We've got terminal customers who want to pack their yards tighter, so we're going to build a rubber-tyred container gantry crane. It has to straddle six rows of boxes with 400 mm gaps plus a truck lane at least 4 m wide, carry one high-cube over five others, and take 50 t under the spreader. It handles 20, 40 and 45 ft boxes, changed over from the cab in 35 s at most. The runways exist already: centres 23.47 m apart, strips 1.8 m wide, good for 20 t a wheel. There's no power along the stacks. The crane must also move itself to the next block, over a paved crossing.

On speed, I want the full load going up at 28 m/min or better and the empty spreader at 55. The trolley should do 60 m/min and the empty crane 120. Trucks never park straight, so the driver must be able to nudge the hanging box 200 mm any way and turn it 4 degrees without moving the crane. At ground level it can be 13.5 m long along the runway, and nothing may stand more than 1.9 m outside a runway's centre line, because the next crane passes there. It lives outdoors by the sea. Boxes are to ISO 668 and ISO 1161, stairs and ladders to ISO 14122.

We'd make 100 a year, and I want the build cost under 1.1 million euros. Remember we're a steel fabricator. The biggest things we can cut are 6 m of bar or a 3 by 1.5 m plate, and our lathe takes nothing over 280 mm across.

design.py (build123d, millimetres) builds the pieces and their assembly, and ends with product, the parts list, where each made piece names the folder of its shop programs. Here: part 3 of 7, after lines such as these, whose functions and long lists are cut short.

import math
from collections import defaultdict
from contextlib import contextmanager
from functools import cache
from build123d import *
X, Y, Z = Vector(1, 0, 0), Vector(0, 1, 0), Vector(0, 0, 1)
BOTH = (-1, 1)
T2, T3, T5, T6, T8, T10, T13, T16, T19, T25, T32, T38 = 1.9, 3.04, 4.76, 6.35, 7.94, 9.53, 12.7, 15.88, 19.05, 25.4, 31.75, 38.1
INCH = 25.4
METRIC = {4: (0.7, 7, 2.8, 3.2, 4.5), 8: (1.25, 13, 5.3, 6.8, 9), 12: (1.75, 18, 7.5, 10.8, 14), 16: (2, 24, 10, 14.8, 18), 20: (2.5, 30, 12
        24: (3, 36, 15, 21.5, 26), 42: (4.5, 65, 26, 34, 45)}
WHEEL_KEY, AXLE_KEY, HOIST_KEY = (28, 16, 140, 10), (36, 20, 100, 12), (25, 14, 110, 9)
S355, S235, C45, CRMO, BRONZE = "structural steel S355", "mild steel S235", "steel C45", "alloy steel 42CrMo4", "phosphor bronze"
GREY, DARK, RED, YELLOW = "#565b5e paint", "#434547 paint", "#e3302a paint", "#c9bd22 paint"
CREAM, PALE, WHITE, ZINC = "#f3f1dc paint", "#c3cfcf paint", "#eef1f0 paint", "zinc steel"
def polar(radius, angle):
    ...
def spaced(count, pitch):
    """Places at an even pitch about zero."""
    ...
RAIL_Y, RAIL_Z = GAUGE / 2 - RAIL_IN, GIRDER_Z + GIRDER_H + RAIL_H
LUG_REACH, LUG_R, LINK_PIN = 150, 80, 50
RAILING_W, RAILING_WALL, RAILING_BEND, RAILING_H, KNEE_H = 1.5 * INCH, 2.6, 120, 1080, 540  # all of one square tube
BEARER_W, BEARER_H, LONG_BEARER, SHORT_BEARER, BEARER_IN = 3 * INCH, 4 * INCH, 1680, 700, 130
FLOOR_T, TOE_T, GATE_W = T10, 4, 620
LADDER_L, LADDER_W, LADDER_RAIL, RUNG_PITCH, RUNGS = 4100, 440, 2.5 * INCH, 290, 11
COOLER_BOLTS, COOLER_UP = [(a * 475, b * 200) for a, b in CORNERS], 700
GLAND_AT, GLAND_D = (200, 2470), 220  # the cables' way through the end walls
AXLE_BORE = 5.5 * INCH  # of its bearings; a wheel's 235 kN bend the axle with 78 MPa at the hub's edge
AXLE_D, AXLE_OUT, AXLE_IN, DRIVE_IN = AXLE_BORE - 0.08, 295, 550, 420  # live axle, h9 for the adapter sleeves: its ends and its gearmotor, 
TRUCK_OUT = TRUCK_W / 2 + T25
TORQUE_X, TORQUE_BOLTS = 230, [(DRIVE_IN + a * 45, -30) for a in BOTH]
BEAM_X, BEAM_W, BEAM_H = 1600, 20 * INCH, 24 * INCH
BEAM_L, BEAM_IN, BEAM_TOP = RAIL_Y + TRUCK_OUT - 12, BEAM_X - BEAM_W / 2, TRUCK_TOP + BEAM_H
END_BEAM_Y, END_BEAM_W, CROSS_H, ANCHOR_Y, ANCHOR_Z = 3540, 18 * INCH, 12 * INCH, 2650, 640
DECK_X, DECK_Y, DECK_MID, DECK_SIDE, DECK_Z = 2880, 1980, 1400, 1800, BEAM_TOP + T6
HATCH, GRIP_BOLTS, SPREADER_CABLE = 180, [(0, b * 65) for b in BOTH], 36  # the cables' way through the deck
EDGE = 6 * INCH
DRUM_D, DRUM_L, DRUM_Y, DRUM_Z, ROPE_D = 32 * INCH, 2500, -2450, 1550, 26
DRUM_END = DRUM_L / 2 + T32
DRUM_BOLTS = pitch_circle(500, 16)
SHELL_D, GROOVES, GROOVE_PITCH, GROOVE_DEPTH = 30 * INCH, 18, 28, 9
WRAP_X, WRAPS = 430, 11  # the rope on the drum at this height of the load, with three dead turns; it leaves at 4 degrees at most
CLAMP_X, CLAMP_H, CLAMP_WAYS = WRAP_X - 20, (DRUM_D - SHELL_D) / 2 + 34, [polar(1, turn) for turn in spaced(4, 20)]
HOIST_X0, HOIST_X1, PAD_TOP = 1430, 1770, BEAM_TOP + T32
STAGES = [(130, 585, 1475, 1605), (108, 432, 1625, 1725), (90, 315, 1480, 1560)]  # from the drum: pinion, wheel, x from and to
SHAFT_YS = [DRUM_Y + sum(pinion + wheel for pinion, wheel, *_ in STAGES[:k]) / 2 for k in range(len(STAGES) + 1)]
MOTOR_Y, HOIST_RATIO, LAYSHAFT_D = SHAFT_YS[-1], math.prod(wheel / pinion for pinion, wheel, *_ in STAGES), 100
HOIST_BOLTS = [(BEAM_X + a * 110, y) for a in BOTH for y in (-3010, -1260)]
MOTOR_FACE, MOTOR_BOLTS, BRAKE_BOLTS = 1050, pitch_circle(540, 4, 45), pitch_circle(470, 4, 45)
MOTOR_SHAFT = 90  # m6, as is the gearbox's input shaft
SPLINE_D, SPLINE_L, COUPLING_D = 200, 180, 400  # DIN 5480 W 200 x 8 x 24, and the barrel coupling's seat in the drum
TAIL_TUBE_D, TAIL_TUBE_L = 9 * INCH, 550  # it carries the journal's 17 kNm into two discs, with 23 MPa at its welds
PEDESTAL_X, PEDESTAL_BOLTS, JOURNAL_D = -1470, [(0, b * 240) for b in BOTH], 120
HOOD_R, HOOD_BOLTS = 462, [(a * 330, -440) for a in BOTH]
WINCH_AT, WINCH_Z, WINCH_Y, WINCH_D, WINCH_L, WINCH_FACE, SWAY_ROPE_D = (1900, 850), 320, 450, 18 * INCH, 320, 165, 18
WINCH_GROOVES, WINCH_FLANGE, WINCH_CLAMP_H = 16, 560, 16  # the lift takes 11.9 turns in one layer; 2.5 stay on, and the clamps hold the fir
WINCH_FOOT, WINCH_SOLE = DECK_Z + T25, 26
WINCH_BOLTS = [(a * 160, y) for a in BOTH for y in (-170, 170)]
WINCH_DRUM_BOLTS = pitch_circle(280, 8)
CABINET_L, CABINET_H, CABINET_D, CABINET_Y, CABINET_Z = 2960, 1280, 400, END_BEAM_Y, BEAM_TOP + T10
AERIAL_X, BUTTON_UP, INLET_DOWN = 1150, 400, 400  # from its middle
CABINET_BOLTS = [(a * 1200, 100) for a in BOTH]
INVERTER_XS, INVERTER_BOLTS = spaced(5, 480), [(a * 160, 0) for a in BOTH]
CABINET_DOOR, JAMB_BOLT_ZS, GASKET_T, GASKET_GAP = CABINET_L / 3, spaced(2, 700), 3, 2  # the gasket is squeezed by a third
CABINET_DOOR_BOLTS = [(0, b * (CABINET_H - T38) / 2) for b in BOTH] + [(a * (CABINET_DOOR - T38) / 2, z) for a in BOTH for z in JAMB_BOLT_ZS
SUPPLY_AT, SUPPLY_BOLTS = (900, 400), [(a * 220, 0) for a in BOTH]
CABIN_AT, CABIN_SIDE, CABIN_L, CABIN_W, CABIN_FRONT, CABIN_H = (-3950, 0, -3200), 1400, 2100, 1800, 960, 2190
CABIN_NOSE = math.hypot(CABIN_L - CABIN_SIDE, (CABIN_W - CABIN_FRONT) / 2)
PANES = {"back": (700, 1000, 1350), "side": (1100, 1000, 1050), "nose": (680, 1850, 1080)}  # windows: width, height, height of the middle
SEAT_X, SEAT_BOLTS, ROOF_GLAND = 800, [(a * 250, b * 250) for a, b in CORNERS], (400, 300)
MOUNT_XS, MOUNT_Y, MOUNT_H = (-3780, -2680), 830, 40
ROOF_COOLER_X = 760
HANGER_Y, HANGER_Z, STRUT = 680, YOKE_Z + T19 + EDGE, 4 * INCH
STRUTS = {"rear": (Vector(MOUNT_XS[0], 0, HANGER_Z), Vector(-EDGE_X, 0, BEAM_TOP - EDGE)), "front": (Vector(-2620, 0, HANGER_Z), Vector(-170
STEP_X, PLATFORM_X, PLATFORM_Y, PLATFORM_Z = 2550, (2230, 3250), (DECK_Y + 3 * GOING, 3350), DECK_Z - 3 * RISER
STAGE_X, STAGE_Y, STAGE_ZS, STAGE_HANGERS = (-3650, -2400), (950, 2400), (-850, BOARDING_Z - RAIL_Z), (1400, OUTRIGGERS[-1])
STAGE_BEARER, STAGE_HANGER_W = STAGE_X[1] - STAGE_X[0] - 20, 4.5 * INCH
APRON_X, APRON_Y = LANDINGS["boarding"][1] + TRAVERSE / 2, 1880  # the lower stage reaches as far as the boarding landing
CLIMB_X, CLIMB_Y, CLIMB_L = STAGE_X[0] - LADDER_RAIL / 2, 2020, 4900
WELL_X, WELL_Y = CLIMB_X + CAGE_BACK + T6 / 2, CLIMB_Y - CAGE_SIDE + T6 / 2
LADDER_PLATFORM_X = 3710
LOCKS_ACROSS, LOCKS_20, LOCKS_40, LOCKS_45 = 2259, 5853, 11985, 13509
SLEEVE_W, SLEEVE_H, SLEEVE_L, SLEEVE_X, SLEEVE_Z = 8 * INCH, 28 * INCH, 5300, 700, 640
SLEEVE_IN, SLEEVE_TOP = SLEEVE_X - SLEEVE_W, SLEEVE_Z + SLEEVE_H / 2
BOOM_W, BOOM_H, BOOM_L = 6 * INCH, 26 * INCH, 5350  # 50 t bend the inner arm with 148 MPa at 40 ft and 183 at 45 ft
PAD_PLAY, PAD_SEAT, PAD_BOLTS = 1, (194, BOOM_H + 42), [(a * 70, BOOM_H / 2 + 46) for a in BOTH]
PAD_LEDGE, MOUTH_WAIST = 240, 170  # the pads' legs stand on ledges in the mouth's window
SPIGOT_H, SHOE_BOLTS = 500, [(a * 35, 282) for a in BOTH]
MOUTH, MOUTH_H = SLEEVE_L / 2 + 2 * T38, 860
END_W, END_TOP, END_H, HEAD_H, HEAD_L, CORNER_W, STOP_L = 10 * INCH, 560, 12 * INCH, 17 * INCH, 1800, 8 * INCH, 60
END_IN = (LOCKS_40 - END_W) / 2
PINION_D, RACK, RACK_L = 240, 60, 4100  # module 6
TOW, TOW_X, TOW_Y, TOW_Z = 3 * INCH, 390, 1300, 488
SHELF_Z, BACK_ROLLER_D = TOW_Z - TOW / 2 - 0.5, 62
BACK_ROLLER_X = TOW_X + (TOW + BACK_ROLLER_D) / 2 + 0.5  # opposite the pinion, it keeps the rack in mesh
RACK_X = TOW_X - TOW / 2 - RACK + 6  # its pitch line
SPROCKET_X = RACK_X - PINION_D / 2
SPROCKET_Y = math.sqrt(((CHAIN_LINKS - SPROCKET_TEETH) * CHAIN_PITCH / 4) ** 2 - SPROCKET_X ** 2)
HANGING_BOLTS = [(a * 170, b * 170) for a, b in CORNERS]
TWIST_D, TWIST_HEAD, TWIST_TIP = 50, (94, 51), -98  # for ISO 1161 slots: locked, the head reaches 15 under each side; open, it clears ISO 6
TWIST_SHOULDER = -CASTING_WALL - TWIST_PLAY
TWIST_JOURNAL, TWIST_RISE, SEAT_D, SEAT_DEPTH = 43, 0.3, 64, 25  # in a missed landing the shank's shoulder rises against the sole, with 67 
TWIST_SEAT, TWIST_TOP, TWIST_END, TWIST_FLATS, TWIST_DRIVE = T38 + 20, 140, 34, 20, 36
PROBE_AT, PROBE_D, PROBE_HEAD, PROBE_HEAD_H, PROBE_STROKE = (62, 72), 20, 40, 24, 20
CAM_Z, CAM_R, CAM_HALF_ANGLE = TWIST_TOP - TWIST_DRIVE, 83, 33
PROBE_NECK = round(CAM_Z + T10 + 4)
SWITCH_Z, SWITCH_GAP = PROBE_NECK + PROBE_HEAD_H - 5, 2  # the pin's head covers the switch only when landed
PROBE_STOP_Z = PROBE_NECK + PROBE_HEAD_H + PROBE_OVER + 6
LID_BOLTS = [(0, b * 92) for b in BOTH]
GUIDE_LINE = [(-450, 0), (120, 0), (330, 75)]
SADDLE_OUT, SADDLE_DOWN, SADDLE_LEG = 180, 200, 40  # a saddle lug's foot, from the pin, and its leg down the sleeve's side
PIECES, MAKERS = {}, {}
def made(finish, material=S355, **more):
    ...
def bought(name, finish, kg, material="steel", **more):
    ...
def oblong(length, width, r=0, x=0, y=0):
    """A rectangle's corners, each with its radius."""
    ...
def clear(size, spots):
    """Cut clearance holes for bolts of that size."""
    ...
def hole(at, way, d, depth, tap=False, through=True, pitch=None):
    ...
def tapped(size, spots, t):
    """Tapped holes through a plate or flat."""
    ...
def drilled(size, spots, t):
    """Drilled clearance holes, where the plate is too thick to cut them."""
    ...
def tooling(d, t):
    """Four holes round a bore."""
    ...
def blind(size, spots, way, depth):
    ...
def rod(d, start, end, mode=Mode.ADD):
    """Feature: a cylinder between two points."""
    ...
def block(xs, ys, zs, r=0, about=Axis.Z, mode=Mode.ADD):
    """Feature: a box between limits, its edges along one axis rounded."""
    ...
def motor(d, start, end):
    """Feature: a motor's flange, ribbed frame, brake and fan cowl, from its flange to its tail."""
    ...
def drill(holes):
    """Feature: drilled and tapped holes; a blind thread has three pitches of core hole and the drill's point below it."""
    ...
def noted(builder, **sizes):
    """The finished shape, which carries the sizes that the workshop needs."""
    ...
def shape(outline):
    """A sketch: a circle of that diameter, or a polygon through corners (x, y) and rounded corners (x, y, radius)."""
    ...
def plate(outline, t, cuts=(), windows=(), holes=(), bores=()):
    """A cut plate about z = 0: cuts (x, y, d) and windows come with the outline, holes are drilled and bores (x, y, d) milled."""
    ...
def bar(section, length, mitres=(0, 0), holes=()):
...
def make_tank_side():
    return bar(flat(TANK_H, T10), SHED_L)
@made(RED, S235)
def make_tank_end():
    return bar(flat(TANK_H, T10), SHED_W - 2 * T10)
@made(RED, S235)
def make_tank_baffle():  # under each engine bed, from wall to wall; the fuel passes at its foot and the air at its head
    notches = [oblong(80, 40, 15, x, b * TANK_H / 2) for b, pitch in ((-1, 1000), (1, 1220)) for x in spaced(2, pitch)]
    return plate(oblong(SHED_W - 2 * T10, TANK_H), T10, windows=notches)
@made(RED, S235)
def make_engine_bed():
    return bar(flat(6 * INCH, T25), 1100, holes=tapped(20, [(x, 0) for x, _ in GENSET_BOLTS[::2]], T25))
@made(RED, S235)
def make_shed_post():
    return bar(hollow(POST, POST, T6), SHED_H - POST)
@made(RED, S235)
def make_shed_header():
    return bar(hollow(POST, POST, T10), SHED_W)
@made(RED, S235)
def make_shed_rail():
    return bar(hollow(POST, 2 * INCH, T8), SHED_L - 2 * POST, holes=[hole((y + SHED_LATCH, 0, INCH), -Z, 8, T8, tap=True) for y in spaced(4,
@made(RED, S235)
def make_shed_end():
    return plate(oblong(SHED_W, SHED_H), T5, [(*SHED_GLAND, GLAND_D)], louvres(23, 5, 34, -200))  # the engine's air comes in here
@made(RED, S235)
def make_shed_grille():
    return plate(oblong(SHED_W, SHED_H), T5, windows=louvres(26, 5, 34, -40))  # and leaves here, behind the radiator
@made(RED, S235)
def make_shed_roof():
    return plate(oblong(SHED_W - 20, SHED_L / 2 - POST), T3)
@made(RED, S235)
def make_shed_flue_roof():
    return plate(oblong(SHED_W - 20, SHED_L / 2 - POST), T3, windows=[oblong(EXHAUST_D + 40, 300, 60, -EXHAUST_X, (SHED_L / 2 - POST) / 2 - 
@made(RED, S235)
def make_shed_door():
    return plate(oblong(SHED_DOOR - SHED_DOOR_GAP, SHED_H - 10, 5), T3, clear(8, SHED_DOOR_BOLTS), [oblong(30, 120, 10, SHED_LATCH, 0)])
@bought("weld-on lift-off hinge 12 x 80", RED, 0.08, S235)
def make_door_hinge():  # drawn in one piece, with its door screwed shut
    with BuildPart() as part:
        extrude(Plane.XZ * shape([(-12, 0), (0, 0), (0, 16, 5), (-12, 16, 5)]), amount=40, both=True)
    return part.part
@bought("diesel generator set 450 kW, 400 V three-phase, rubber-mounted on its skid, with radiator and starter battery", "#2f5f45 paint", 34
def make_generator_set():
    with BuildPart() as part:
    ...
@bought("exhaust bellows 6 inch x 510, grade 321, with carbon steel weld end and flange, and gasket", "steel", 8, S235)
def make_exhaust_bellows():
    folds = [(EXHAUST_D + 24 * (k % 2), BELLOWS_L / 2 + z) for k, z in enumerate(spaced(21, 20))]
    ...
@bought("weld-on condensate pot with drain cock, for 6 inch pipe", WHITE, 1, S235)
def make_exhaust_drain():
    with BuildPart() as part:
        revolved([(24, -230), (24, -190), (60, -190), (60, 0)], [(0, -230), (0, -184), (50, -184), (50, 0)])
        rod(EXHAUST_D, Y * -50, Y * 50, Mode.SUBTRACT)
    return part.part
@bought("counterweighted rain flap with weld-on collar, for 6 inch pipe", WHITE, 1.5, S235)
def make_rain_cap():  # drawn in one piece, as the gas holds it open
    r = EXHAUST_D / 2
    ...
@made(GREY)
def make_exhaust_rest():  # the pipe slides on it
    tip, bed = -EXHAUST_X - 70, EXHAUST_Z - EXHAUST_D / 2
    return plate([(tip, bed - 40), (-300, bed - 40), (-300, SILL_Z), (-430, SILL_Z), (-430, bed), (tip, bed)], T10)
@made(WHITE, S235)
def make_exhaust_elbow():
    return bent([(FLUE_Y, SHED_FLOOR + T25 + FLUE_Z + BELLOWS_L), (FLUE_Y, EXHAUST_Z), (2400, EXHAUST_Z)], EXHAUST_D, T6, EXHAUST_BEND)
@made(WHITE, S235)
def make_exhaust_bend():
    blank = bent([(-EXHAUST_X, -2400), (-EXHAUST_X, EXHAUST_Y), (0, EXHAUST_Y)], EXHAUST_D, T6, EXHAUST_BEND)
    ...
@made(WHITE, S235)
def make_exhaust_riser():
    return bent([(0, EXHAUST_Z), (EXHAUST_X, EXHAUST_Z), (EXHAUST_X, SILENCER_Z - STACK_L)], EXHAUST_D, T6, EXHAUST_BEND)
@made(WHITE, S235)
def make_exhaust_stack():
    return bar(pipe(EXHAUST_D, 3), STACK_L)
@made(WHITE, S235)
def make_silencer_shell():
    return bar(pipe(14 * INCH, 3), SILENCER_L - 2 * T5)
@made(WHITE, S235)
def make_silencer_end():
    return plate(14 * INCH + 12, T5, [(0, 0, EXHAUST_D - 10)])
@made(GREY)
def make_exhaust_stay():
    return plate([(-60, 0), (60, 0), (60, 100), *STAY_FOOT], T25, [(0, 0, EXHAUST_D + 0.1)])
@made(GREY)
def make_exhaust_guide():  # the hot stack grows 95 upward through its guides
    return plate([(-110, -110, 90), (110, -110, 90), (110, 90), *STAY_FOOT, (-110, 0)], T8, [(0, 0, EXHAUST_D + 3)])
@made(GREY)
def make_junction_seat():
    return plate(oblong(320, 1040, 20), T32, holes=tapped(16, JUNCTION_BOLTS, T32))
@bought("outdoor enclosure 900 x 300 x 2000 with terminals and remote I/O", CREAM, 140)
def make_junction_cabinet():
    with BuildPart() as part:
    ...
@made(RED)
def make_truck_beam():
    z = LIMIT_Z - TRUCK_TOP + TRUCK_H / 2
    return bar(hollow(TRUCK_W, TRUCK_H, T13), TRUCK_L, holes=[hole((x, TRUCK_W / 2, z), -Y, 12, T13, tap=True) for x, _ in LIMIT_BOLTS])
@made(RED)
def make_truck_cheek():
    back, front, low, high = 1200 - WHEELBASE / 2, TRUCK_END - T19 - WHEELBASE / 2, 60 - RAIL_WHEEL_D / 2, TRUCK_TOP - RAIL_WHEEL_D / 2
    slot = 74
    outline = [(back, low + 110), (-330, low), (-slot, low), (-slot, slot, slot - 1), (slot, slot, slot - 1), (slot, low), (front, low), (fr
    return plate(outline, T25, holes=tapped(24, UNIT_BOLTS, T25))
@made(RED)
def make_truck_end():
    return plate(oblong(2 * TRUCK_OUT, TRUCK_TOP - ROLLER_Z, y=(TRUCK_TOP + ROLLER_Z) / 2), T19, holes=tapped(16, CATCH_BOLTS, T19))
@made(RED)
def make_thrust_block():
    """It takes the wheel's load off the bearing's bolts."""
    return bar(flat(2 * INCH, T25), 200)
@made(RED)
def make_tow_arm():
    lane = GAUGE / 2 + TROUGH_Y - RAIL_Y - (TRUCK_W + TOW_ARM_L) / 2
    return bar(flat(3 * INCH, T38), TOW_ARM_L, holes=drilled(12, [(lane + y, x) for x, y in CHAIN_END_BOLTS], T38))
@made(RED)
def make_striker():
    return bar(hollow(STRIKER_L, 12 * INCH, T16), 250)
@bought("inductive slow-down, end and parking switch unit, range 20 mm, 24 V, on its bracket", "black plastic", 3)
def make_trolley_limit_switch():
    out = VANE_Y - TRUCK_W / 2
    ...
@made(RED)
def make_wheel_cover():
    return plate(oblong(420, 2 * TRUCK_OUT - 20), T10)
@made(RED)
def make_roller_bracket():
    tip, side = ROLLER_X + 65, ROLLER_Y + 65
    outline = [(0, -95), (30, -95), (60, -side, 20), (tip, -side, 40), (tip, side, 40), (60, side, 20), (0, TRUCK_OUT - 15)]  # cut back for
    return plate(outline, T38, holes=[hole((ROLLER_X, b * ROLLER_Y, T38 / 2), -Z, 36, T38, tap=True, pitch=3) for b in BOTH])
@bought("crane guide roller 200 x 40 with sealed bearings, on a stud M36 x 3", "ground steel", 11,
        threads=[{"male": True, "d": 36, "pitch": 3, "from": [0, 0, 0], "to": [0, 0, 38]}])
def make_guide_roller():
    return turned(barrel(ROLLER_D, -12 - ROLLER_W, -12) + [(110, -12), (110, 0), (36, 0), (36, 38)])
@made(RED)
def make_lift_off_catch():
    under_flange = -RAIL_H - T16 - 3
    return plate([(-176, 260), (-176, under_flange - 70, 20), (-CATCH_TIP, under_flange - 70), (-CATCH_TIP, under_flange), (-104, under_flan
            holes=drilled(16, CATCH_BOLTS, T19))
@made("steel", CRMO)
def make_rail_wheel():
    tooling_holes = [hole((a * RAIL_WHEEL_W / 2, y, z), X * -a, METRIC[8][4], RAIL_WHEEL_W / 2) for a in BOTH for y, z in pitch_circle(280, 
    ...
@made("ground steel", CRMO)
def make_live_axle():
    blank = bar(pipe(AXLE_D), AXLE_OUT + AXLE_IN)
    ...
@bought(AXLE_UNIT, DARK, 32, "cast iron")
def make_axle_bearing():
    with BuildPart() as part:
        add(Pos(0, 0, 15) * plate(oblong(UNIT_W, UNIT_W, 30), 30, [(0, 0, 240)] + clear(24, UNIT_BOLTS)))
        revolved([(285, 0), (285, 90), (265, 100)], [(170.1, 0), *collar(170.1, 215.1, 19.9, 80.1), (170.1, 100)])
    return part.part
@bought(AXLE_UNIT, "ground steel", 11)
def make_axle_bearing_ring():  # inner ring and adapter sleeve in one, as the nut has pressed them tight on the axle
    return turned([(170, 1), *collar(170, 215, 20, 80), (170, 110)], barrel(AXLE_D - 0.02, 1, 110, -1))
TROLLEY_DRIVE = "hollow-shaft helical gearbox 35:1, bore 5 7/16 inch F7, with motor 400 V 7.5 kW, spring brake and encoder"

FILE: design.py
@bought(TROLLEY_DRIVE, DARK, 220)
def make_trolley_gearmotor():
    with BuildPart() as part:
        block((-190, TORQUE_X), (-190, 190), (DRIVE_IN - 115, DRIVE_IN + 115), 60)
        motor(250, (40, 0, DRIVE_IN + 150), (40, 0, DRIVE_IN + 700))
        rod(270, (40, 0, DRIVE_IN + 115), (40, 0, DRIVE_IN + 150))
        rod(180.1, Z * (DRIVE_IN - 115), Z * (DRIVE_IN + 140), Mode.SUBTRACT)
        rod(302, Z * (DRIVE_IN - 40.1), Z * (DRIVE_IN + 40.1), Mode.SUBTRACT)
        holes = drill(blind(20, [(TORQUE_X, a * v, u) for u, v in TORQUE_BOLTS for a in BOTH], -X, 36))
    return noted(part, holes=holes)


@bought(TROLLEY_DRIVE, "steel", 50)
def make_trolley_drive_sleeve():
    with BuildPart() as part:
        revolved([(180, DRIVE_IN - 125), *collar(180, 300, DRIVE_IN - 40, DRIVE_IN + 40), (180, DRIVE_IN + 125)],
                barrel(AXLE_BORE, DRIVE_IN - 125, DRIVE_IN + 125, -1))
        reach, flanks = keyway(AXLE_D, AXLE_KEY)
        block((0, reach), flanks, (0, 2 * DRIVE_IN), mode=Mode.SUBTRACT)
    return part.part


@made(RED)
def make_torque_arm():
    return plate([(TRUCK_OUT, -120), (DRIVE_IN + 90, -80, 20), (DRIVE_IN + 90, 20, 20), (TRUCK_OUT, 60)], T19, holes=drilled(20, TORQUE_BOLTS, T19))


def hood_holes(y):
    return [hole((y + u, -BEAM_W / 2, DRUM_Z + v - BEAM_TOP + BEAM_H / 2), Y, 12, T13, tap=True) for u, v in HOOD_BOLTS]


@made(RED)
def make_main_beam_left():
    return bar(hollow(BEAM_W, BEAM_H, T13), BEAM_L, holes=hood_holes(-DRUM_Y - BEAM_L / 2))


@made(RED)
def make_main_beam_right():
    return bar(hollow(BEAM_W, BEAM_H, T13), BEAM_L, holes=hood_holes(DRUM_Y + BEAM_L / 2))


@made(RED)
def make_beam_cap():
    return plate(oblong(BEAM_W - 8, BEAM_H - 8, 22), T10)


@made(RED)
def make_end_cross_beam():
    return bar(hollow(END_BEAM_W, CROSS_H, T13), 2 * BEAM_IN, holes=[hole((x, y, CROSS_H / 2), -Z, 12, T13, tap=True) for x, y in CABINET_BOLTS])


@made(RED)
def make_cross_beam():
    return bar(hollow(8 * INCH, CROSS_H, T16), 2 * BEAM_IN)


@made(RED)
def make_outrigger():
    return bar(hollow(EDGE, EDGE, T8), DECK_X - EDGE - BEAM_X - BEAM_W / 2)


@made(PALE)
def make_edge_beam():
    return bar(hollow(EDGE, EDGE, T6), 2 * DECK_Y - 200)


@made(RED)
def make_deck_plate():
    return plate([(HATCH, 0), (DECK_MID, 0), (DECK_MID, DECK_Y), (0, DECK_Y), (0, HATCH)], T6)


@made(RED)
def make_cable_hanger():
    return plate(oblong(100, 2 * HATCH + 100, 10), T13, [(0, 0, 62)], holes=tapped(12, GRIP_BOLTS, T13))


@bought("flanged strain-relief grip for 36 mm cable", "black plastic", 0.5, "PA6")
def make_cable_grip():
    with BuildPart() as part:
        add(Pos(0, 0, 6) * plate(oblong(90, 170, 20), 12, [(0, 0, 50)] + clear(12, GRIP_BOLTS)))
        revolved([(46, -120), (60, -T13), (60, 70)], [(SPREADER_CABLE, -120), (SPREADER_CABLE, 70)])
    return part.part


@made(RED)
def make_side_deck_plate():
    tongue = [(DECK_SIDE, 1150), (1580, 1000), (1580, 520), (DECK_SIDE, 520)]  # under the winch
    return plate([(DECK_SIDE, 0), (DECK_X, 0), (DECK_X, DECK_Y), (DECK_SIDE, DECK_Y), *tongue], T6,
            clear(12, [(p.X, p.Y) for p in hook_spots((STEP_X, DECK_Y), -Y)]), [oblong(380, 420, 60, 2260, 1040)])


@made(RED)
def make_gearbox_pad():
    return plate(oblong(360, 1870, 20, BEAM_X, -2135), T32, holes=tapped(24, HOIST_BOLTS, T32))


@made(RED)
def make_pedestal_pad():
    return plate(oblong(160, 600, 20), T32, holes=tapped(24, PEDESTAL_BOLTS, T32))


HOIST_GEAR = f"three-stage helical hoist gearbox {HOIST_RATIO:g}:1, 70 kNm, with breather and drain"


@bought(HOIST_GEAR, DARK, 1400, "cast iron")
def make_hoist_gearbox():
    with BuildPart() as part:
        outline = [(-2930, PAD_TOP), (-1330, PAD_TOP), (-1330, DRUM_Z + 280, 200), (DRUM_Y + 100, DRUM_Z + 490, 300), (-2930, DRUM_Z + 490, 330)]
        extrude(Plane.YZ.offset(HOIST_X0) * shape(outline), amount=HOIST_X1 - HOIST_X0)
        block((HOIST_X0, HOIST_X1), (-3060, -1210), (PAD_TOP, PAD_TOP + 45))
        block((HOIST_X0, HOIST_X1 + 20), (-2970, -1950), (DRUM_Z - 25, DRUM_Z + 25))  # split flange
        rod(480, (HOIST_X1, DRUM_Y, DRUM_Z), (HOIST_X1 + 40, DRUM_Y, DRUM_Z))
        rod(440, (MOTOR_FACE, MOTOR_Y, DRUM_Z), (HOIST_X0, MOTOR_Y, DRUM_Z))  # coupling housing
        rod(600, (MOTOR_FACE, MOTOR_Y, DRUM_Z), (MOTOR_FACE + 60, MOTOR_Y, DRUM_Z))
        sump = [(-2790, PAD_TOP + 22), (-1540, PAD_TOP + 22), (-1540, DRUM_Z + 220, 80), (DRUM_Y + 100, DRUM_Z + 400, 200), (-2790, DRUM_Z + 400, 200)]
        extrude(Plane.YZ.offset(HOIST_X0 + 40) * shape(sump), amount=HOIST_X1 - HOIST_X0 - 80, mode=Mode.SUBTRACT)
        for y in SHAFT_YS[1:-1]:
            rod(LAYSHAFT_D + 0.1, (HOIST_X0 + 9.9, y, DRUM_Z), (HOIST_X1 - 9.9, y, DRUM_Z), Mode.SUBTRACT)
        for d, y, x0, x1 in ((400, MOTOR_Y, MOTOR_FACE, HOIST_X0), (MOTOR_SHAFT + 0.13, MOTOR_Y, HOIST_X0, HOIST_X1), (220.1, DRUM_Y, HOIST_X0, HOIST_X1)):
            rod(d, (x0, y, DRUM_Z), (x1, y, DRUM_Z), Mode.SUBTRACT)
        holes = drill([hole((x, y, PAD_TOP), Z, d, 45) for x, y, d in clear(24, HOIST_BOLTS)] + blind(20,
                [(MOTOR_FACE, MOTOR_Y + y, DRUM_Z + z) for y, z in MOTOR_BOLTS], X, 38)
                      + blind(20, [(HOIST_X1, MOTOR_Y + y, DRUM_Z + z) for y, z in BRAKE_BOLTS], -X, 38))
    return noted(part, holes=holes)


@bought(HOIST_GEAR, "steel", 40)
def make_hoist_input_shaft():
    with BuildPart() as part:
        revolved(barrel(MOTOR_SHAFT + 0.03, MOTOR_FACE + 190, HOIST_X1 + 150))
        for x in (MOTOR_FACE + 270, HOIST_X1 + 80):
            key_seat(MOTOR_SHAFT, x, HOIST_KEY)
    return part.part


def collar(shaft, d, low, high):
    return [(shaft, low), (d, low), (d, high), (shaft, high)]


def layshaft(stage):
    """The pinion of that stage, and the wheel of the next."""
    (pinion, _, *first), (_, wheel, *second) = STAGES[stage:stage + 2]
    gears = sorted([collar(LAYSHAFT_D, pinion, *first), collar(LAYSHAFT_D, wheel - 1, *second)], key=lambda gear: gear[0][1])
    return turned([(LAYSHAFT_D, HOIST_X0 + 10), *gears[0], *gears[1], (LAYSHAFT_D, HOIST_X1 - 10)])


@bought(HOIST_GEAR, "steel", 135)
def make_slow_layshaft():
    return layshaft(0)


@bought(HOIST_GEAR, "steel", 65)
def make_fast_layshaft():
    return layshaft(1)


def spline(low, high, play=0, mode=Mode.ADD):
    """Feature: the output shaft's spline about z."""
    flanks = ((-8, -0.33), (0, -0.15), (0, 0.15), (-8, 0.33))  # straight flanks
    teeth = [polar(SPLINE_D / 2 + depth + play, (k + share) * 15) for k in range(24) for depth, share in flanks]
    extrude(Plane.XY.offset(low) * shape(teeth), amount=high - low, mode=mode)


@bought(HOIST_GEAR, DARK, 400)
def make_hoist_output_shaft():
    _, wheel, *face = STAGES[0]
    shoulder = DRUM_END + 35
    with BuildPart() as part:
        revolved([(220, shoulder), *collar(220, wheel - 1, *face), (220, HOIST_X1 - 0.1)])
        spline(shoulder - SPLINE_L + 0.2, shoulder)
        holes = drill(blind(24, [(0, 0, shoulder - SPLINE_L + 0.2)], Z, 46))
    return noted(part, holes=holes)


@bought("barrel drum coupling 580, 135 kNm, 130 kN, tilts 1 degree, splined hub with end plate", DARK, 140)
def make_drum_coupling():  # the drum's joint at the gearbox, so that it hangs in two points; hub, barrels and housing drawn as one
    floor = 35 - SPLINE_L
    with BuildPart() as part:
        revolved([(280, floor - T13), (280, -60), (COUPLING_D - 4, -60), (COUPLING_D - 0.1, -58), (COUPLING_D - 0.1, 0), (580, 0), (580, 35)])
        spline(floor, 35, 0.1, Mode.SUBTRACT)
        drill([hole((x, y, 35), -Z, d, SPLINE_L + T13) for x, y, d in clear(24, DRUM_BOLTS + [(0, 0)])])
    return part.part


@bought("flange motor 400 V 170 kW 1485 rpm with encoder and thermistors", DARK, 850, "cast iron")
def make_hoist_motor():
    with BuildPart() as part:
        rod(600, (0, 0, 0), (0, 0, -30))
        rod(399.9, (0, 0, 0), (0, 0, 6))
        rod(440, (0, 0, -30), (0, 0, -120))
        motor(480, (0, 0, -120), (0, 0, -1280))
        block((180, 330), (-160, 160), (-900, -480), 20, Axis.X)  # terminal box
        rod(MOTOR_SHAFT + 0.13, (0, 0, 6), (0, 0, -900), Mode.SUBTRACT)
        rod(282, (0, 0, -199.9), (0, 0, -800.1), Mode.SUBTRACT)
        drill([hole((x, y, 0), -Z, d, 30) for x, y, d in clear(20, MOTOR_BOLTS)])
    return part.part


@bought("flange motor 400 V 170 kW 1485 rpm with encoder and thermistors", "steel", 280)
def make_hoist_rotor():
    d = MOTOR_SHAFT + 0.03
    with BuildPart() as part:
        revolved([(d, -895), *collar(d, 280, -800, -200), (d, 170)])
        key_seat(MOTOR_SHAFT, 100, HOIST_KEY)
    return part.part


@bought("fail-safe flexible jaw coupling 250, bores 90 with keyways", "blackened steel", 55)
def make_hoist_coupling():
    with BuildPart() as part:
        revolved([(160, 30), (160, 130), (250, 130), (250, 230), (160, 230), (160, 340)], barrel(MOTOR_SHAFT, 30, 340, -1))
        reach, flanks = keyway(MOTOR_SHAFT, HOIST_KEY)
        block((0, reach), flanks, (0, 400), mode=Mode.SUBTRACT)
    return part.part


@bought("spring-applied disc brake 3150 Nm, coil 180 V 300 W, with hand release", DARK, 120)
def make_hoist_brake():
    return turned([(520, 0), (520, 30), (420, 30), (420, 210), (390, 230)], [(372, 0), (372, 100.2), (162, 100.2), (162, 160), (0, 160), (0, 230)],
            [hole((x, y, 0), Z, d, 30) for x, y, d in clear(20, BRAKE_BOLTS)])


@bought("spring-applied disc brake 3150 Nm, coil 180 V 300 W, with hand release", "steel", 30)
def make_hoist_brake_disc():
    with BuildPart() as part:
        revolved([(160, 20), (160, 70), (370, 70), (370, 100), (160, 100), (160, 140)], barrel(MOTOR_SHAFT, 20, 140, -1))
        reach, flanks = keyway(MOTOR_SHAFT, HOIST_KEY)
        block((0, reach), flanks, (0, 200), mode=Mode.SUBTRACT)
    return part.part


@made(DARK)
def make_drum_shell():  # too large for the lathe, so the rope's grooves are in sleeves
    return bar(pipe(SHELL_D, T32), DRUM_L, holes=[hole((a * CLAMP_X, -v * SHELL_D / 2, -u * SHELL_D / 2), (0, v, u), 20, T32 + 1, tap=True) for a in BOTH
            for u, v in CLAMP_WAYS])


def ridges(count, between, middle, pitch=GROOVE_PITCH):
    """A profile of that many turns of rope, by its diameters between the turns and in the middle of each."""
    return [(middle if k % 2 else between, k * pitch / 2) for k in range(2 * count + 1)]


@bought("half of a split weld-on grooved drum sleeve for 26 mm rope, pitch 28, bored to the measured shell", DARK, 145, S355)
def make_drum_sleeve():  # a helix, right-handed at one end of the drum and left-handed at the other, drawn as rings
    with BuildPart() as part:
        revolved(ridges(GROOVES, DRUM_D + 2 * GROOVE_DEPTH, DRUM_D), [(SHELL_D + 0.1, 0), (SHELL_D + 0.1, GROOVES * GROOVE_PITCH)])
        split(bisect_by=Plane.ZX)
    return part.part


@made(DARK)
def make_drum_drive_disc():
    return plate(DRUM_D + 70, T32, holes=tapped(24, DRUM_BOLTS, T32) + tooling(620, T32), bores=[(0, 0, COUPLING_D)])


@made(DARK)
def make_drum_tail_disc():
    return plate(DRUM_D + 70, T32, [(0, 0, TAIL_TUBE_D + 0.1)])


@made(DARK)
def make_drum_inner_disc():
    return plate(SHELL_D - 2 * T32 - 0.1, T19, [(0, 0, TAIL_TUBE_D + 0.1), (0, 230, 30)])


@made(DARK)
def make_drum_tail_tube():
    return bar(pipe(TAIL_TUBE_D, T25), TAIL_TUBE_L)


@made("steel")
def make_drum_journal():
    """It is butt-welded to the tail tube, which stands 20 out of the drum; the bearing's seat is n6."""
    length, spigot, seat = -PEDESTAL_X - DRUM_END, TAIL_TUBE_D - 2 * T25 - 0.8, JOURNAL_D + 0.04
    return turned(barrel(spigot, -10, 20)[:2] + [(spigot, 20), (225, 20), (225, 45), (170, 45), (150, 65), (150, length - 60), (seat, length - 60)]
                  + barrel(seat, 0, length + 60, 2)[2:], holes=blind(12, [(0, 0, length + 60)], -Z, 24))


@bought("pedestal with spherical roller bearing 22224", DARK, 75, "cast iron")
def make_drum_pedestal():
    foot = PAD_TOP - DRUM_Z
    with BuildPart() as part:
        add(plate([(-290, foot), (290, foot), (290, foot + 45), (200, foot + 45), (200, 200, 195), (-200, 200, 195), (-200, foot + 45), (-290, foot + 45)],
                130, [(0, 0, 160.1)]))
        rod(200.1, (0, 0, -29.1), (0, 0, 29.1), Mode.SUBTRACT)
        holes = drill([hole((y, foot, 0), Y, d, 45) for _, y, d in clear(24, PEDESTAL_BOLTS)] + blind(12, [(a * 135, 0, 65) for a in BOTH], -Z, 24))
    return noted(part, holes=holes)


@bought("pedestal with spherical roller bearing 22224", "ground steel", 8)
def make_drum_bearing_ring():
    return turned([(160, -60), (160, -29), (200, -29), (200, 29), (160, 29), (160, 60)], barrel(JOURNAL_D, -60, 60, -2))


DRUM_ENCODER = "geared rotary cam limit switch with absolute encoder and overspeed trip, 24 V"


@bought(DRUM_ENCODER, "steel", 0.3, threads=[{"male": True, "d": 12, "pitch": 1.75, "from": [0, 0, -5], "to": [0, 0, -23]}])
def make_encoder_shaft():
    return turned([(12, -23), (12, -5), (20, -5), (20, 100)])


@bought(DRUM_ENCODER, "black plastic", 7, "aluminium")
def make_drum_limit_switch():
    with BuildPart() as part:
        add(Pos(0, 0, 5) * plate(310, 10, clear(12, [(a * 135, 0) for a in BOTH])))
        block((-80, 80), (-80, 80), (10, 200), 30)
        rod(20.1, (0, 0, 0), (0, 0, 100.1), Mode.SUBTRACT)
    return part.part


@bought("steel wire rope 26, 8 x 36 compacted, 590 kN: the turns on the drum", "steel", 90)
def make_rope_wraps():
    return turned(ridges(WRAPS, DRUM_D + 1.3 * ROPE_D, DRUM_D + 2 * ROPE_D), ridges(WRAPS, DRUM_D + 2 * GROOVE_DEPTH + 0.2, DRUM_D + 0.2))


@bought("drum rope clamp for 26 mm rope", ZINC, 1)
def make_rope_clamp():
    with BuildPart() as part:
        block((-30, 19), (-35, 35), (0, CLAMP_H))
        block((-30, 70), (-35, 35), ((DRUM_D - SHELL_D) / 2 + ROPE_D, CLAMP_H))
        drill([hole((0, 0, 0), Z, METRIC[20][4], CLAMP_H)])
    return part.part


@made("#5c5f60 paint", S235)
def make_drum_hood():
    return rolled(HOOD_R, 180, 2 * (BEAM_IN - T5), T3)


@made(DARK, S235)
def make_hood_band():
    return rolled(HOOD_R + T3, 180, 60, T6)


@made(DARK, S235)
def make_hood_end():
    r, low = HOOD_R + 5, HOOD_BOLTS[0][1] - 30
    return plate([(-r, low, 120), (-125, low), (-125, 125, 120), (125, 125, 120), (125, low), (r, low, 120), (r, r, r - 1), (-r, r, r - 1)], T5,
            clear(12, HOOD_BOLTS))

def winch_gearmotor(hand):
    with BuildPart() as part:
        outline = [(-220, 0), (720, 0), (720, 2 * WINCH_Z - 30, 220), (-220, 2 * WINCH_Z - 110, 170)]
        extrude(Plane.YZ * shape([(hand * p[0], *p[1:]) for p in outline]), amount=125, both=True)
        block((-190, 190), (-210, 210), (0, WINCH_SOLE))
        motor(360, (-125, 0, WINCH_Z), (-800, 0, WINCH_Z))
        rod(110.1, (-100, hand * WINCH_Y, WINCH_Z), (125, hand * WINCH_Y, WINCH_Z), Mode.SUBTRACT)
        drill([hole((x, y, 0), Z, d, WINCH_SOLE) for x, y, d in clear(20, WINCH_BOLTS)])
    return part.part


WINCH_DRIVE = "helical winch gearbox 71:1 with motor 400 V 22 kW, spring brake and encoder"


@bought(WINCH_DRIVE, DARK, 520)
def make_winch_gearmotor_left():
    return winch_gearmotor(1)


@bought(WINCH_DRIVE, DARK, 520)
def make_winch_gearmotor_right():
    return winch_gearmotor(-1)


@bought(WINCH_DRIVE, "steel", 38)
def make_winch_shaft():
    return turned([(110, -99.9), (110, WINCH_FACE - 30), (330, WINCH_FACE - 30), (330, WINCH_FACE), (99.5, WINCH_FACE), (99.5, WINCH_FACE + 10)],
            holes=[hole((x, y, WINCH_FACE), -Z, 20, 30, tap=True) for x, y in WINCH_DRUM_BOLTS])


@bought("grooved winch barrel 457 x 320 for 18 mm rope, pitch 20, weldable, tapped for two clamps", WHITE, 62, S355)
def make_winch_barrel():  # its helix is drawn as rings, and the rope's turns are left off
    with BuildPart() as part:
        revolved(ridges(WINCH_GROOVES, WINCH_D + 12, WINCH_D, WINCH_L / WINCH_GROOVES), [(WINCH_D - 2 * T16, 0), (WINCH_D - 2 * T16, WINCH_L)])
        holes = drill([hole((x * (WINCH_D / 2 + 6), y * (WINCH_D / 2 + 6), 20), (-x, -y), 12, T25, tap=True) for x, y in CLAMP_WAYS[1:3]])
    return noted(part, holes=holes)


@bought("drum rope clamp for 18 mm rope", ZINC, 0.14)
def make_winch_clamp():
    with BuildPart() as part:
        block((-14, 20), (-25, 25), (0, WINCH_CLAMP_H))
        drill([hole((0, 0, 0), Z, METRIC[12][4], WINCH_CLAMP_H)])
    return part.part


@made(WHITE)
def make_winch_drive_flange():
    return plate(WINCH_FLANGE, T19, [(0, 0, 100)], holes=drilled(20, WINCH_DRUM_BOLTS, T19))


@made(WHITE)
def make_winch_outer_flange():
    return plate(WINCH_FLANGE, T10, [(0, 0, 340)])


@made(RED)
def make_winch_pad():
    return plate([(-200, -230), (200, -230), (200, 210), (135, 210), (135, 730), (-200, 730)], T25, holes=tapped(20, WINCH_BOLTS, T25))


@made(RED)
def make_winch_gusset():
    return plate([(0, 0), (650, 0), (650, -100), (0, 30 - BEAM_H)], T19)


@made(CREAM, S235)
def make_cabinet_floor():
    return plate(oblong(CABINET_L + 20, CABINET_D + 20), T10, clear(12, CABINET_BOLTS),
            holes=tapped(8, [(x + u, v) for x in INVERTER_XS for u, v in INVERTER_BOLTS], T10))


@made(CREAM, S235)
def make_cabinet_roof():
    return plate(oblong(CABINET_L + 20, CABINET_D + 20, 5), T5, clear(12, [(a * AERIAL_X, 0) for a in BOTH]))


@made(CREAM, S235)
def make_cabinet_back():
    cuts, windows = cooler_cuts(0)
    return plate(oblong(CABINET_L, CABINET_H), T3, cuts + clear(12, [(SUPPLY_AT[0] + x, SUPPLY_AT[1] + y) for x, y in SUPPLY_BOLTS]), windows)


@made(CREAM, S235)
def make_cabinet_end():
    return plate(oblong(CABINET_D, CABINET_H), T5, [(0, -INLET_DOWN, GLAND_D)] + clear(12, [(0, BUTTON_UP)]))


@made(CREAM, S235)
def make_cabinet_rail():
    return bar(flat(T38, T8), CABINET_L, holes=tapped(8, [(x, 0) for x in spaced(3, CABINET_DOOR)], T8))


@made(CREAM, S235)
def make_cabinet_jamb():
    return bar(flat(T38, T8), CABINET_H - 2 * T38, holes=tapped(8, [(z, 0) for z in JAMB_BOLT_ZS], T8))


@made(CREAM, S235)
def make_cabinet_door():
    return plate(oblong(CABINET_DOOR - 8, CABINET_H - 6, 5), T2, clear(8, CABINET_DOOR_BOLTS))


@bought("self-adhesive closed-cell EPDM foam gasket strip 32 x 3", "black rubber", 0.1, "foam")
def make_cabinet_gasket():
    w, h = CABINET_DOOR - 10, CABINET_H - 10
    return plate(oblong(w, h, 5), GASKET_T, clear(8, CABINET_DOOR_BOLTS), [oblong(w - 64, h - 64)])


@bought("control unit: 400 V to 24 V 20 A supply, circuit breakers and remote I/O", PALE, 9, "aluminium")
def make_trolley_supply():
    with BuildPart() as part:
        add(Pos(0, 0, 3) * plate(oblong(480, 220), 6, clear(12, SUPPLY_BOLTS)))
        block((-180, 180), (-110, 110), (6, 150))
    return part.part


@bought("wall inverter 600 V DC, 125 A, with fuses and brake output", PALE, 45, "aluminium")
def make_trolley_inverter():
    with BuildPart() as part:
        add(Pos(0, 0, 3) * plate(oblong(350, 280), 6, clear(8, INVERTER_BOLTS)))
        block((-140, 140), (-140, 140), (6, 800))
        block((-50, 50), (-155, -140), (560, 720))
    return part.part


@bought("satellite positioning aerial with M12 stud, 24 V", "black plastic", 1.5, "ABS",
        threads=[{"male": True, "d": 12, "pitch": 1.75, "from": [0, 0, 0], "to": [0, 0, -20]}])
def make_aerial():
    return turned([(12, -20), (12, 0), (80, 0), (80, 70), (260, 70), (260, 110), (140, 160)])


@bought("emergency stop station, two channels, 24 V, with M12 stud", "yellow plastic", 0.4, "PC",
        threads=[{"male": True, "d": 12, "pitch": 1.75, "from": [0, 0, 0], "to": [0, 0, -20]}])
def make_stop_button():
    return turned([(12, -20), (12, 0), (80, 0), (80, 60), (24, 60), (24, 75), (42, 75), (38, 90)])


def cabin_plan(margin):
    """One half of the cabin's plan."""
    return [(-margin, 0), (-margin, CABIN_W / 2 + margin), (CABIN_SIDE + margin / 3, CABIN_W / 2 + margin), (CABIN_L + margin, CABIN_FRONT / 2 + margin / 2),
            (CABIN_L + margin, 0)]


def cabin_wall(width, pane):
    w, h, z = PANES[pane]
    return plate(oblong(width, CABIN_H, y=CABIN_H / 2), T3, windows=[oblong(w, h, 50, 0, z)])


def glass(pane):
    w, h, z = PANES[pane]
    return plate(oblong(w + 50, h + 50, 60, 0, z), 8)


@made(RED, S235)
def make_cabin_floor():
    return plate(cabin_plan(12), T6, clear(12, [(SEAT_X + x, y) for x, y in SEAT_BOLTS if y > 0]), [oblong(650, 800, 60, 1650)])


@made(RED, S235)
def make_cabin_roof():
    cuts = clear(24, [(x - CABIN_AT[0], MOUNT_Y) for x in MOUNT_XS]) + clear(12, [(ROOF_COOLER_X + x, y) for y, x in COOLER_BOLTS if y > 0])
    return plate(cabin_plan(12), T6, cuts, [oblong(300, 250, 20, ROOF_COOLER_X, 220)], [hole((*ROOF_GLAND, T6 / 2), -Z, 20, T6, tap=True, pitch=1.5)])


@bought("cable gland M20 x 1.5 for 12 mm cable", "chrome", 0.07, "brass", threads=[{"male": True, "d": 20, "pitch": 1.5, "from": [0, 0, 0], "to": [0, 0, -8]}])
def make_cable_gland():
    with BuildPart() as part:
        hexagon(24, 20)
        rod(20, (0, 0, 0), (0, 0, -8))
        Hole(6)
    return part.part


@made(RED, S235)
def make_cabin_back():
    return cabin_wall(CABIN_W / 2 - T3, "back")


@made(RED, S235)
def make_cabin_side():
    return cabin_wall(CABIN_SIDE, "side")


@made(RED, S235)
def make_cabin_door_wall():
    return plate(oblong(CABIN_SIDE, CABIN_H, y=CABIN_H / 2), T3, windows=[oblong(700, 1950, 50, 250, 1050)])


@bought("glazed cab door 700 x 1950 with frame, hinges and lock", RED, 45)
def make_cabin_door():
    with BuildPart() as part:
        add(plate(oblong(780, 2030, 60, 250, 1050), 30))
        extrude(shape(oblong(500, 800, 50, 250, 1450)), amount=15, both=True, mode=Mode.SUBTRACT)
        extrude(shape(oblong(500, 800, 50, 250, 1450)), amount=4, both=True)
        block((-50, 70), (930, 960), (-45, 45), 8)
    return part.part


@made(RED, S235)
def make_cabin_cheek():
    return cabin_wall(CABIN_NOSE - 3, "nose")


@made(RED, S235)
def make_cabin_front():
    return cabin_wall(CABIN_FRONT - 6, "nose")


TINTED = "#39404f glass"


@bought("laminated safety glass 750 x 1050 x 8, tinted", TINTED, 15, "glass")
def make_back_pane():
    return glass("back")


@bought("laminated safety glass 1150 x 1050 x 8, tinted", TINTED, 24, "glass")
def make_side_pane():
    return glass("side")


@bought("laminated safety glass 730 x 1900 x 8, tinted", TINTED, 27, "glass")
def make_nose_pane():
    return glass("nose")


@bought("laminated floor glass 720 x 870 x 30", "clear", 46, "glass")
def make_floor_pane():
    return plate(oblong(720, 870, 70, 1650), 30)


@bought("crane operator's seat with two joystick consoles, display and emergency stop, 24 V", "black plastic", 130)
def make_operator_seat():
    with BuildPart() as part:
        add(Pos(0, 0, 4) * plate(oblong(560, 560, 30), 8, clear(12, SEAT_BOLTS)))
        rod(220, (0, 0, 8), (0, 0, 380))
        block((-250, 250), (-260, 260), (380, 500), 60)
        block((-330, -220), (-250, 250), (420, 1250), 50, Axis.X)
        for b in BOTH:
            block((-200, 400), (b * 250, b * 480), (440, 700), 30)
            rod(36, (300, b * 365, 700), (300, b * 365, 860))
        rod(42, (120, -365, 700), (120, -365, 735))
    return part.part


@made(RED, S235)
def make_mount_pad():
    return plate(oblong(120, 120, 15), T25, holes=drilled(24, [(0, 0)], T25))


@bought("rubber cab mount 100 x 40 with steel sleeve", "black rubber", 0.9)
def make_cabin_mount():
    return turned(barrel(100, 0, MOUNT_H, 6), [(25, 0), (25, MOUNT_H)])


@made(RED)
def make_cabin_yoke():
    return bar(flat(EDGE, T19), 2 * MOUNT_Y + 120, holes=[hole((b * MOUNT_Y, 0, T19 / 2), -Z, METRIC[24][4], T19) for b in BOTH])


@made(RED)
def make_cabin_bearer():
    return bar(hollow(EDGE, EDGE, T8), MOUNT_XS[1] - MOUNT_XS[0] + 300)


@made(RED)
def make_cabin_cross_bearer():
    return bar(hollow(EDGE, EDGE, T8), 2 * HANGER_Y - EDGE)


def strut(name):
    reach = STRUTS[name][1] - STRUTS[name][0]
    mitre = math.degrees(math.atan2(reach.X, reach.Z))
    return bar(hollow(STRUT, STRUT, T6), reach.length, (mitre, mitre))


@made(RED)
def make_rear_strut():
    return strut("rear")


@made(RED)
def make_front_strut():
    return strut("front")


@made(RED)
def make_cabin_post():
    return bar(hollow(STRUT, STRUT, T6), BEAM_TOP - EDGE - HANGER_Z)


def floor_plate(xs, ys, cuts=()):
    return plate([(xs[0], ys[0]), (xs[1], ys[0]), (xs[1], ys[1]), (xs[0], ys[1])], FLOOR_T, cuts)


def platform(reach):
    return floor_plate((PLATFORM_X[0], reach), PLATFORM_Y, clear(12, [(p.X, p.Y) for p in hook_spots((STEP_X, PLATFORM_Y[0]), Y)]))


@made(PALE)
def make_trolley_platform():
    return platform(PLATFORM_X[1])


@made(PALE)
def make_ladder_platform():
    return platform(LADDER_PLATFORM_X)


@made(RED)
def make_service_floor():  # between the far hoist and the cabinet's doors
    return floor_plate((-DECK_MID, DECK_MID), (2985, CABINET_Y - CABINET_D / 2 - 12))


@made(PALE)
def make_platform_arm():
    return bar(hollow(BEARER_W, BEARER_W, T10), RAIL_Y - TRUCK_OUT - PLATFORM_Y[0] - 80)


@made(PALE)
def make_cabin_stage():
    (x0, x1), (y0, y1) = STAGE_X, STAGE_Y
    return plate([(x0, y0), (x1, y0), (x1, APRON_Y), (APRON_X, APRON_Y), (APRON_X, y1), (x0, y1)], FLOOR_T)


@made(PALE)
def make_upper_stage():
    (x0, x1), (y0, y1) = STAGE_X, STAGE_Y
    return plate([(x0, y0), (x1, y0), (x1, y1), (WELL_X, y1), (WELL_X, WELL_Y, 150), (x0, WELL_Y)], FLOOR_T)


@made(WHITE, S235)
def make_stage_hanger():
    return bar(hollow(EDGE, STAGE_HANGER_W, T6), BEAM_TOP - EDGE - STAGE_ZS[1] + 130)


@made(PALE, S235)
def make_stage_bearer():
    return bar(hollow(BEARER_W, BEARER_H, 5), STAGE_BEARER)


@made(WHITE, S235)
def make_cabin_ladder_rail():
    return bar(flat(LADDER_RAIL, T10), CLIMB_L)


@made(WHITE, S235)
def make_short_cage_bar():
    return bar(flat(2 * INCH, T6), PLATFORM_Z - STAGE_ZS[0] + RAILING_W)


# ---------------------------------------------------------------- Spreader, headblock and load

@made(RED)
def make_sleeve():
    return bar(hollow(SLEEVE_W, SLEEVE_H, T10), SLEEVE_L, holes=[hole(Z * -SLEEVE_H / 2, Z, 10, T10, tap=True, pitch=1)])  # the shoe is greased as it passes


@made(RED)
def make_sleeve_tie():
    return bar(hollow(END_W, 15 * INCH, T10), 2 * SLEEVE_IN)


@made(RED)
def make_saddle_lug():
    """It reaches over the twin sleeve's middle webs and down its inner one, and so hangs the load from the webs."""
    foot, side, toe = -LUG_REACH, -SLEEVE_W / 2, -LUG_REACH - SADDLE_DOWN
    head = [(LUG_R, b * LUG_R, LUG_R - 5) for b in BOTH]
    leg = [(foot, side, 2 * T10 - 1), (toe, side), (toe, side - 12), (toe + SADDLE_LEG, side - SADDLE_LEG), (foot, side - SADDLE_LEG)]
    holes = drilled(8, [(x, b * 70) for x in (-115, -65) for b in BOTH], T19)  # it is screwed down by them on the mill
    return plate([*head, (foot + 12, SADDLE_OUT), (foot, SADDLE_OUT), *leg], T19, holes=holes, bores=[(0, 0, LINK_PIN)])


def mouth_window():
    side, top, waist = PAD_SEAT[0] / 2, PAD_SEAT[1] / 2, MOUTH_WAIST / 2
    half = [(side, -top, 14), (side, -PAD_LEDGE, 0), (waist, -PAD_LEDGE, 0), (waist, PAD_LEDGE, 0), (side, PAD_LEDGE, 0), (side, top, 14)]
    return half + [(-x, -y, r) for x, y, r in half]


@made(RED)
def make_mouth_plate():
    return plate(oblong(460, MOUTH_H, 30, 10 - SLEEVE_W / 2), T38, windows=[mouth_window()])


@made(RED)
def make_mouth_collar():
    return plate(oblong(260, MOUTH_H - 20, 30), T38, windows=[mouth_window()], holes=tapped(16, [(x, b * y) for x, y in PAD_BOLTS for b in BOTH], T38))


@made("bronze", BRONZE)
def make_mouth_pad():
    """Two lie one behind the other in the mouth's window, and carry the arm round its corners, under the webs."""
    x, y, r, side, top = BOOM_W / 2 + PAD_PLAY, BOOM_H / 2 + PAD_PLAY, 2 * T16 + PAD_PLAY, PAD_SEAT[0] / 2, PAD_SEAT[1] / 2
    outline = [(-side, PAD_LEDGE, 5), (-x, PAD_LEDGE), (-x, y, r), (x, y, r), (x, PAD_LEDGE), (side, PAD_LEDGE, 5), (side, top, 15), (-side, top, 15)]
    piece = plate(outline, T38)
    piece.sizes["gap"] = x, y, r
    return piece


@made(RED)
def make_pad_keeper():
    return plate(oblong(220, 96, 10, y=BOOM_H / 2 + 51), T13, clear(16, PAD_BOLTS))


@made("bronze", BRONZE)
def make_tail_shoe():
    low, top = SPIGOT_H / 2, SLEEVE_H / 2 - T10 - PAD_PLAY
    return plate(oblong(SLEEVE_W - 2 * (T10 + PAD_PLAY), top - low, 10, y=(top + low) / 2), T38, holes=drilled(16, SHOE_BOLTS, T38))


@made(RED)
def make_shoe_spigot():
    return plate(oblong(BOOM_W - 24, SPIGOT_H, 5), T38)


@made(RED)
def make_telescope_arm():
    return bar(hollow(BOOM_W, BOOM_H, T16), BOOM_L)


@made(RED)
def make_arm_tail():
    return plate(oblong(BOOM_W - 4, BOOM_H - 4, 30), T25, holes=tapped(16, [(x, b * y) for x, y in SHOE_BOLTS for b in BOTH], T25))


@made(RED)
def make_arm_stop():
    return bar(flat(3 * INCH, T13), STOP_L)


@made(RED)
def make_end_head():
    return bar(hollow(END_W, HEAD_H, T10), HEAD_L)


@made(RED)
def make_end_head_cap():
    return plate(oblong(END_W - 6, HEAD_H - 6, 16), T6)


@made(YELLOW)
def make_end_beam():
    return bar(hollow(END_W, END_H, T13), LOCKS_ACROSS - CORNER_W)


@made(YELLOW)
def make_corner_housing():
    length = END_TOP - T38
    holes = [hole((z - T38 - length / 2, a * PROBE_AT[0], END_W / 2), -Z, 12, T13, tap=True, pitch=pitch) for a in BOTH
            for z, pitch in ((SWITCH_Z, 1), (PROBE_STOP_Z, None))]
    return bar(hollow(CORNER_W, END_W, T13), length, holes=holes)


@made(YELLOW)
def make_corner_sole():
    holes = [hole((a * PROBE_AT[0], PROBE_AT[1], T38 / 2), -Z, PROBE_D, T38) for a in BOTH]  # the outer one takes the landing pin, the inner one drains
    blank = plate(oblong(CORNER_W, END_W, 25), T38, holes=holes, bores=[(0, 0, TWIST_JOURNAL + 0.5)])
    with BuildPart() as part:
        add(blank)
        rod(SEAT_D, Z * T38 / 2, Z * (T38 / 2 - SEAT_DEPTH), Mode.SUBTRACT)
    return noted(part, **blank.sizes, blank=blank)


@made(YELLOW)
def make_pin_guide():
    length = PROBE_NECK - PROBE_STROKE - T38
    return bar(pipe(T32), length, holes=[hole(X * length / 2, -X, PROBE_D, length)])


@made(YELLOW)
def make_corner_lid():
    return plate(oblong(CORNER_W - 6, END_W - 6, 22), T13, [(0, 0, 141)], holes=tapped(12, LID_BOLTS, T13))


@made(RED)
def make_corner_guide():  # one on the side and one on the end of each corner: they gather 100, down to the 24 that the cones take
    windows = [oblong(70, 36, 14, -(SWITCH_Z + PROBE_STOP_Z) / 2, b * PROBE_AT[0]) for b in BOTH]  # for the landing switch and the pin's bolt
    return folded(GUIDE_LINE, 190, T13, windows=windows)


@made("bronze", BRONZE)
def make_twistlock_seat():
    return turned(barrel(90, -20, 0) + [(SEAT_D + 0.09, 0)] + barrel(SEAT_D + 0.09, 0, SEAT_DEPTH - 1)[2:],
            barrel(TWIST_JOURNAL + 0.2, -20, SEAT_DEPTH - 1, -1))


@made("blackened steel", CRMO)
def make_twistlock():
    head = [(30, TWIST_TIP), (TWIST_HEAD[0], TWIST_TIP + 40), (TWIST_HEAD[0], TWIST_SHOULDER), (TWIST_D, TWIST_SHOULDER), (TWIST_D, -TWIST_RISE)]
    shank = [(TWIST_JOURNAL, -TWIST_RISE), (TWIST_JOURNAL, TWIST_SEAT - 8), (42, TWIST_SEAT - 8), (42, CAM_Z - 4)]
    blank = turned(head + shank + [(TWIST_END, CAM_Z)] + barrel(TWIST_END, CAM_Z, TWIST_TOP)[2:])
    with BuildPart() as part:
        add(blank)
        for b in BOTH:
            block((-60, 60), (b * TWIST_HEAD[1] / 2, b * 60), (-100, 0), mode=Mode.SUBTRACT)
            block((-20, 20), (b * TWIST_FLATS / 2, b * 20), (TWIST_TOP - TWIST_DRIVE, TWIST_TOP), mode=Mode.SUBTRACT)
    return noted(part, **blank.sizes)

PIECES["Twistlock"]["threads"] = [{"male": True, "d": 42, "pitch": 4.5, "from": [0, 0, 102], "to": [0, 0, TWIST_SEAT]}]


@bought("prevailing-torque hexagon nut M42, class 10", ZINC, 0.65)
def make_twistlock_nut():
    with BuildPart() as part:
        hexagon(METRIC[42][1], METRIC[42][3])
        holes = drill([hole((0, 0, 0), Z, 42, METRIC[42][3], tap=True)])
    return noted(part, holes=holes)


@made(ZINC)
def make_blocking_cam():
    """Locked, the landing pin's head stands at one of its corners, and open at the other; between them only the pin's shank lets it pass."""
    middle = math.degrees(math.atan2(PROBE_AT[1], PROBE_AT[0])) - 45
    with BuildPart() as part:
        with BuildSketch(mode=Mode.PRIVATE) as drive_end:
            Circle(TWIST_END / 2 + 0.1)
            Rectangle(2 * TWIST_END, TWIST_FLATS + 0.2, mode=Mode.INTERSECT)
        with BuildSketch():
            with BuildLine():
                rim = CenterArc((0, 0), CAM_R, middle - CAM_HALF_ANGLE, 2 * CAM_HALF_ANGLE)
                boss = CenterArc((0, 0), 32, middle + 90, 180)
                Line(rim @ 1, boss @ 0)
                Line(boss @ 1, rim @ 0)
            make_face()
            add(drive_end.sketch, mode=Mode.SUBTRACT)
        extrude(amount=T10 / 2, both=True)
    return noted(part, t=T10)


TWIST_DRIVE_UNIT = "planetary gearbox motor 400 V 250 W, 150 Nm, with brake and position switches"


@bought(TWIST_DRIVE_UNIT, DARK, 13)
def make_twistlock_motor():
    with BuildPart() as part:
        add(Pos(0, 0, END_TOP + T13 + 5) * plate(oblong(170, 220, 30), 10, clear(12, LID_BOLTS)))
        revolved([(140, 220), (140, END_TOP + T13)], [(50.1, 220), (50.1, 280), (0, 280), (0, END_TOP + T13)])
    return part.part


@bought(TWIST_DRIVE_UNIT, "steel", 2)
def make_twistlock_socket():
    with BuildPart() as part:
        revolved(barrel(50, CAM_Z + T10 + 0.8, 279.9))
        block((-18, 18), (-TWIST_FLATS / 2 - 0.05, TWIST_FLATS / 2 + 0.05), (0, TWIST_TOP + 3), mode=Mode.SUBTRACT)
    return part.part


@made(ZINC, CRMO)
def make_landing_pin():
    shank = barrel(PROBE_D - 0.2, 0, PROBE_NECK, 2)[:2] + [(PROBE_D - 0.2, PROBE_NECK)]
    blank = turned(shank + barrel(PROBE_HEAD, PROBE_NECK, PROBE_NECK + PROBE_HEAD_H))
    with BuildPart() as part:
        add(blank)
        Cone(2, 0, 2, align=(Align.CENTER, Align.CENTER, Align.MIN), mode=Mode.SUBTRACT)  # centre hole
    return noted(part, **blank.sizes)


@bought("inductive proximity switch M12 x 1, range 4 mm, 24 V, with lock nut", "chrome", 0.04,
        threads=[{"male": True, "d": 12, "pitch": 1, "from": [0, 0, 0], "to": [0, 0, -30]}])
def make_landing_switch():
    return make_bolt(12, (END_W - PROBE_HEAD) / 2 - PROBE_AT[1] - SWITCH_GAP)


@made(RED)
def make_tow_rod():
    return bar(hollow(TOW, TOW, T6), END_IN - TOW_Y)


RACK_SET = "rack set, module 6: weldable rack 60 x 60, and pinion of 40 teeth with locking assembly"


@bought(RACK_SET, "blackened steel", 104, S355)
def make_telescope_rack():
    with BuildPart() as part:
        block((RACK_X + 0.5, TOW_X - TOW / 2), (TOW_Y, TOW_Y + RACK_L), (-RACK / 2, RACK / 2))
    return part.part


@bought(RACK_SET, "blackened steel", 20)
def make_telescope_pinion():
    return turned(barrel(PINION_D, -RACK / 2, RACK / 2, 2), barrel(59.96, -RACK / 2, RACK / 2, -1))


@made(RED)
def make_tow_guide():
    return bar(angle_bar(5 * INCH, 2 * INCH, T6), SLEEVE_L - 100, holes=[hole((-SPROCKET_Y, SLEEVE_IN - BACK_ROLLER_X, 0), Z, 24.5, T6)])


@made(RED)
def make_roller_boss():
    return plate(oblong(56, 90, 8), T25, holes=[hole(Z * T25 / 2, -Z, 24, T25, tap=True, pitch=1.5)])


@bought("stud-type track roller 62 x 29, M24 x 1.5", "ground steel", 0.8, threads=[{"male": True, "d": 24, "pitch": 1.5, "from": [0, 0, 0], "to": [0, 0, -30]}])
def make_backing_roller():
    return turned([(24, -30), (24, 0), (44, 0), (44, 20)] + barrel(BACK_ROLLER_D, 20, 49))


@made(RED)
def make_chain_rest():
    return bar(flat(12 * INCH, T8), 2 * SLEEVE_IN)


@made(RED)
def make_drive_bridge():
    return plate(oblong(2 * SLEEVE_IN + 160, 460, 20, -SPROCKET_X), T19, [(0, 0, 351)], holes=tapped(16, HANGING_BOLTS, T19))
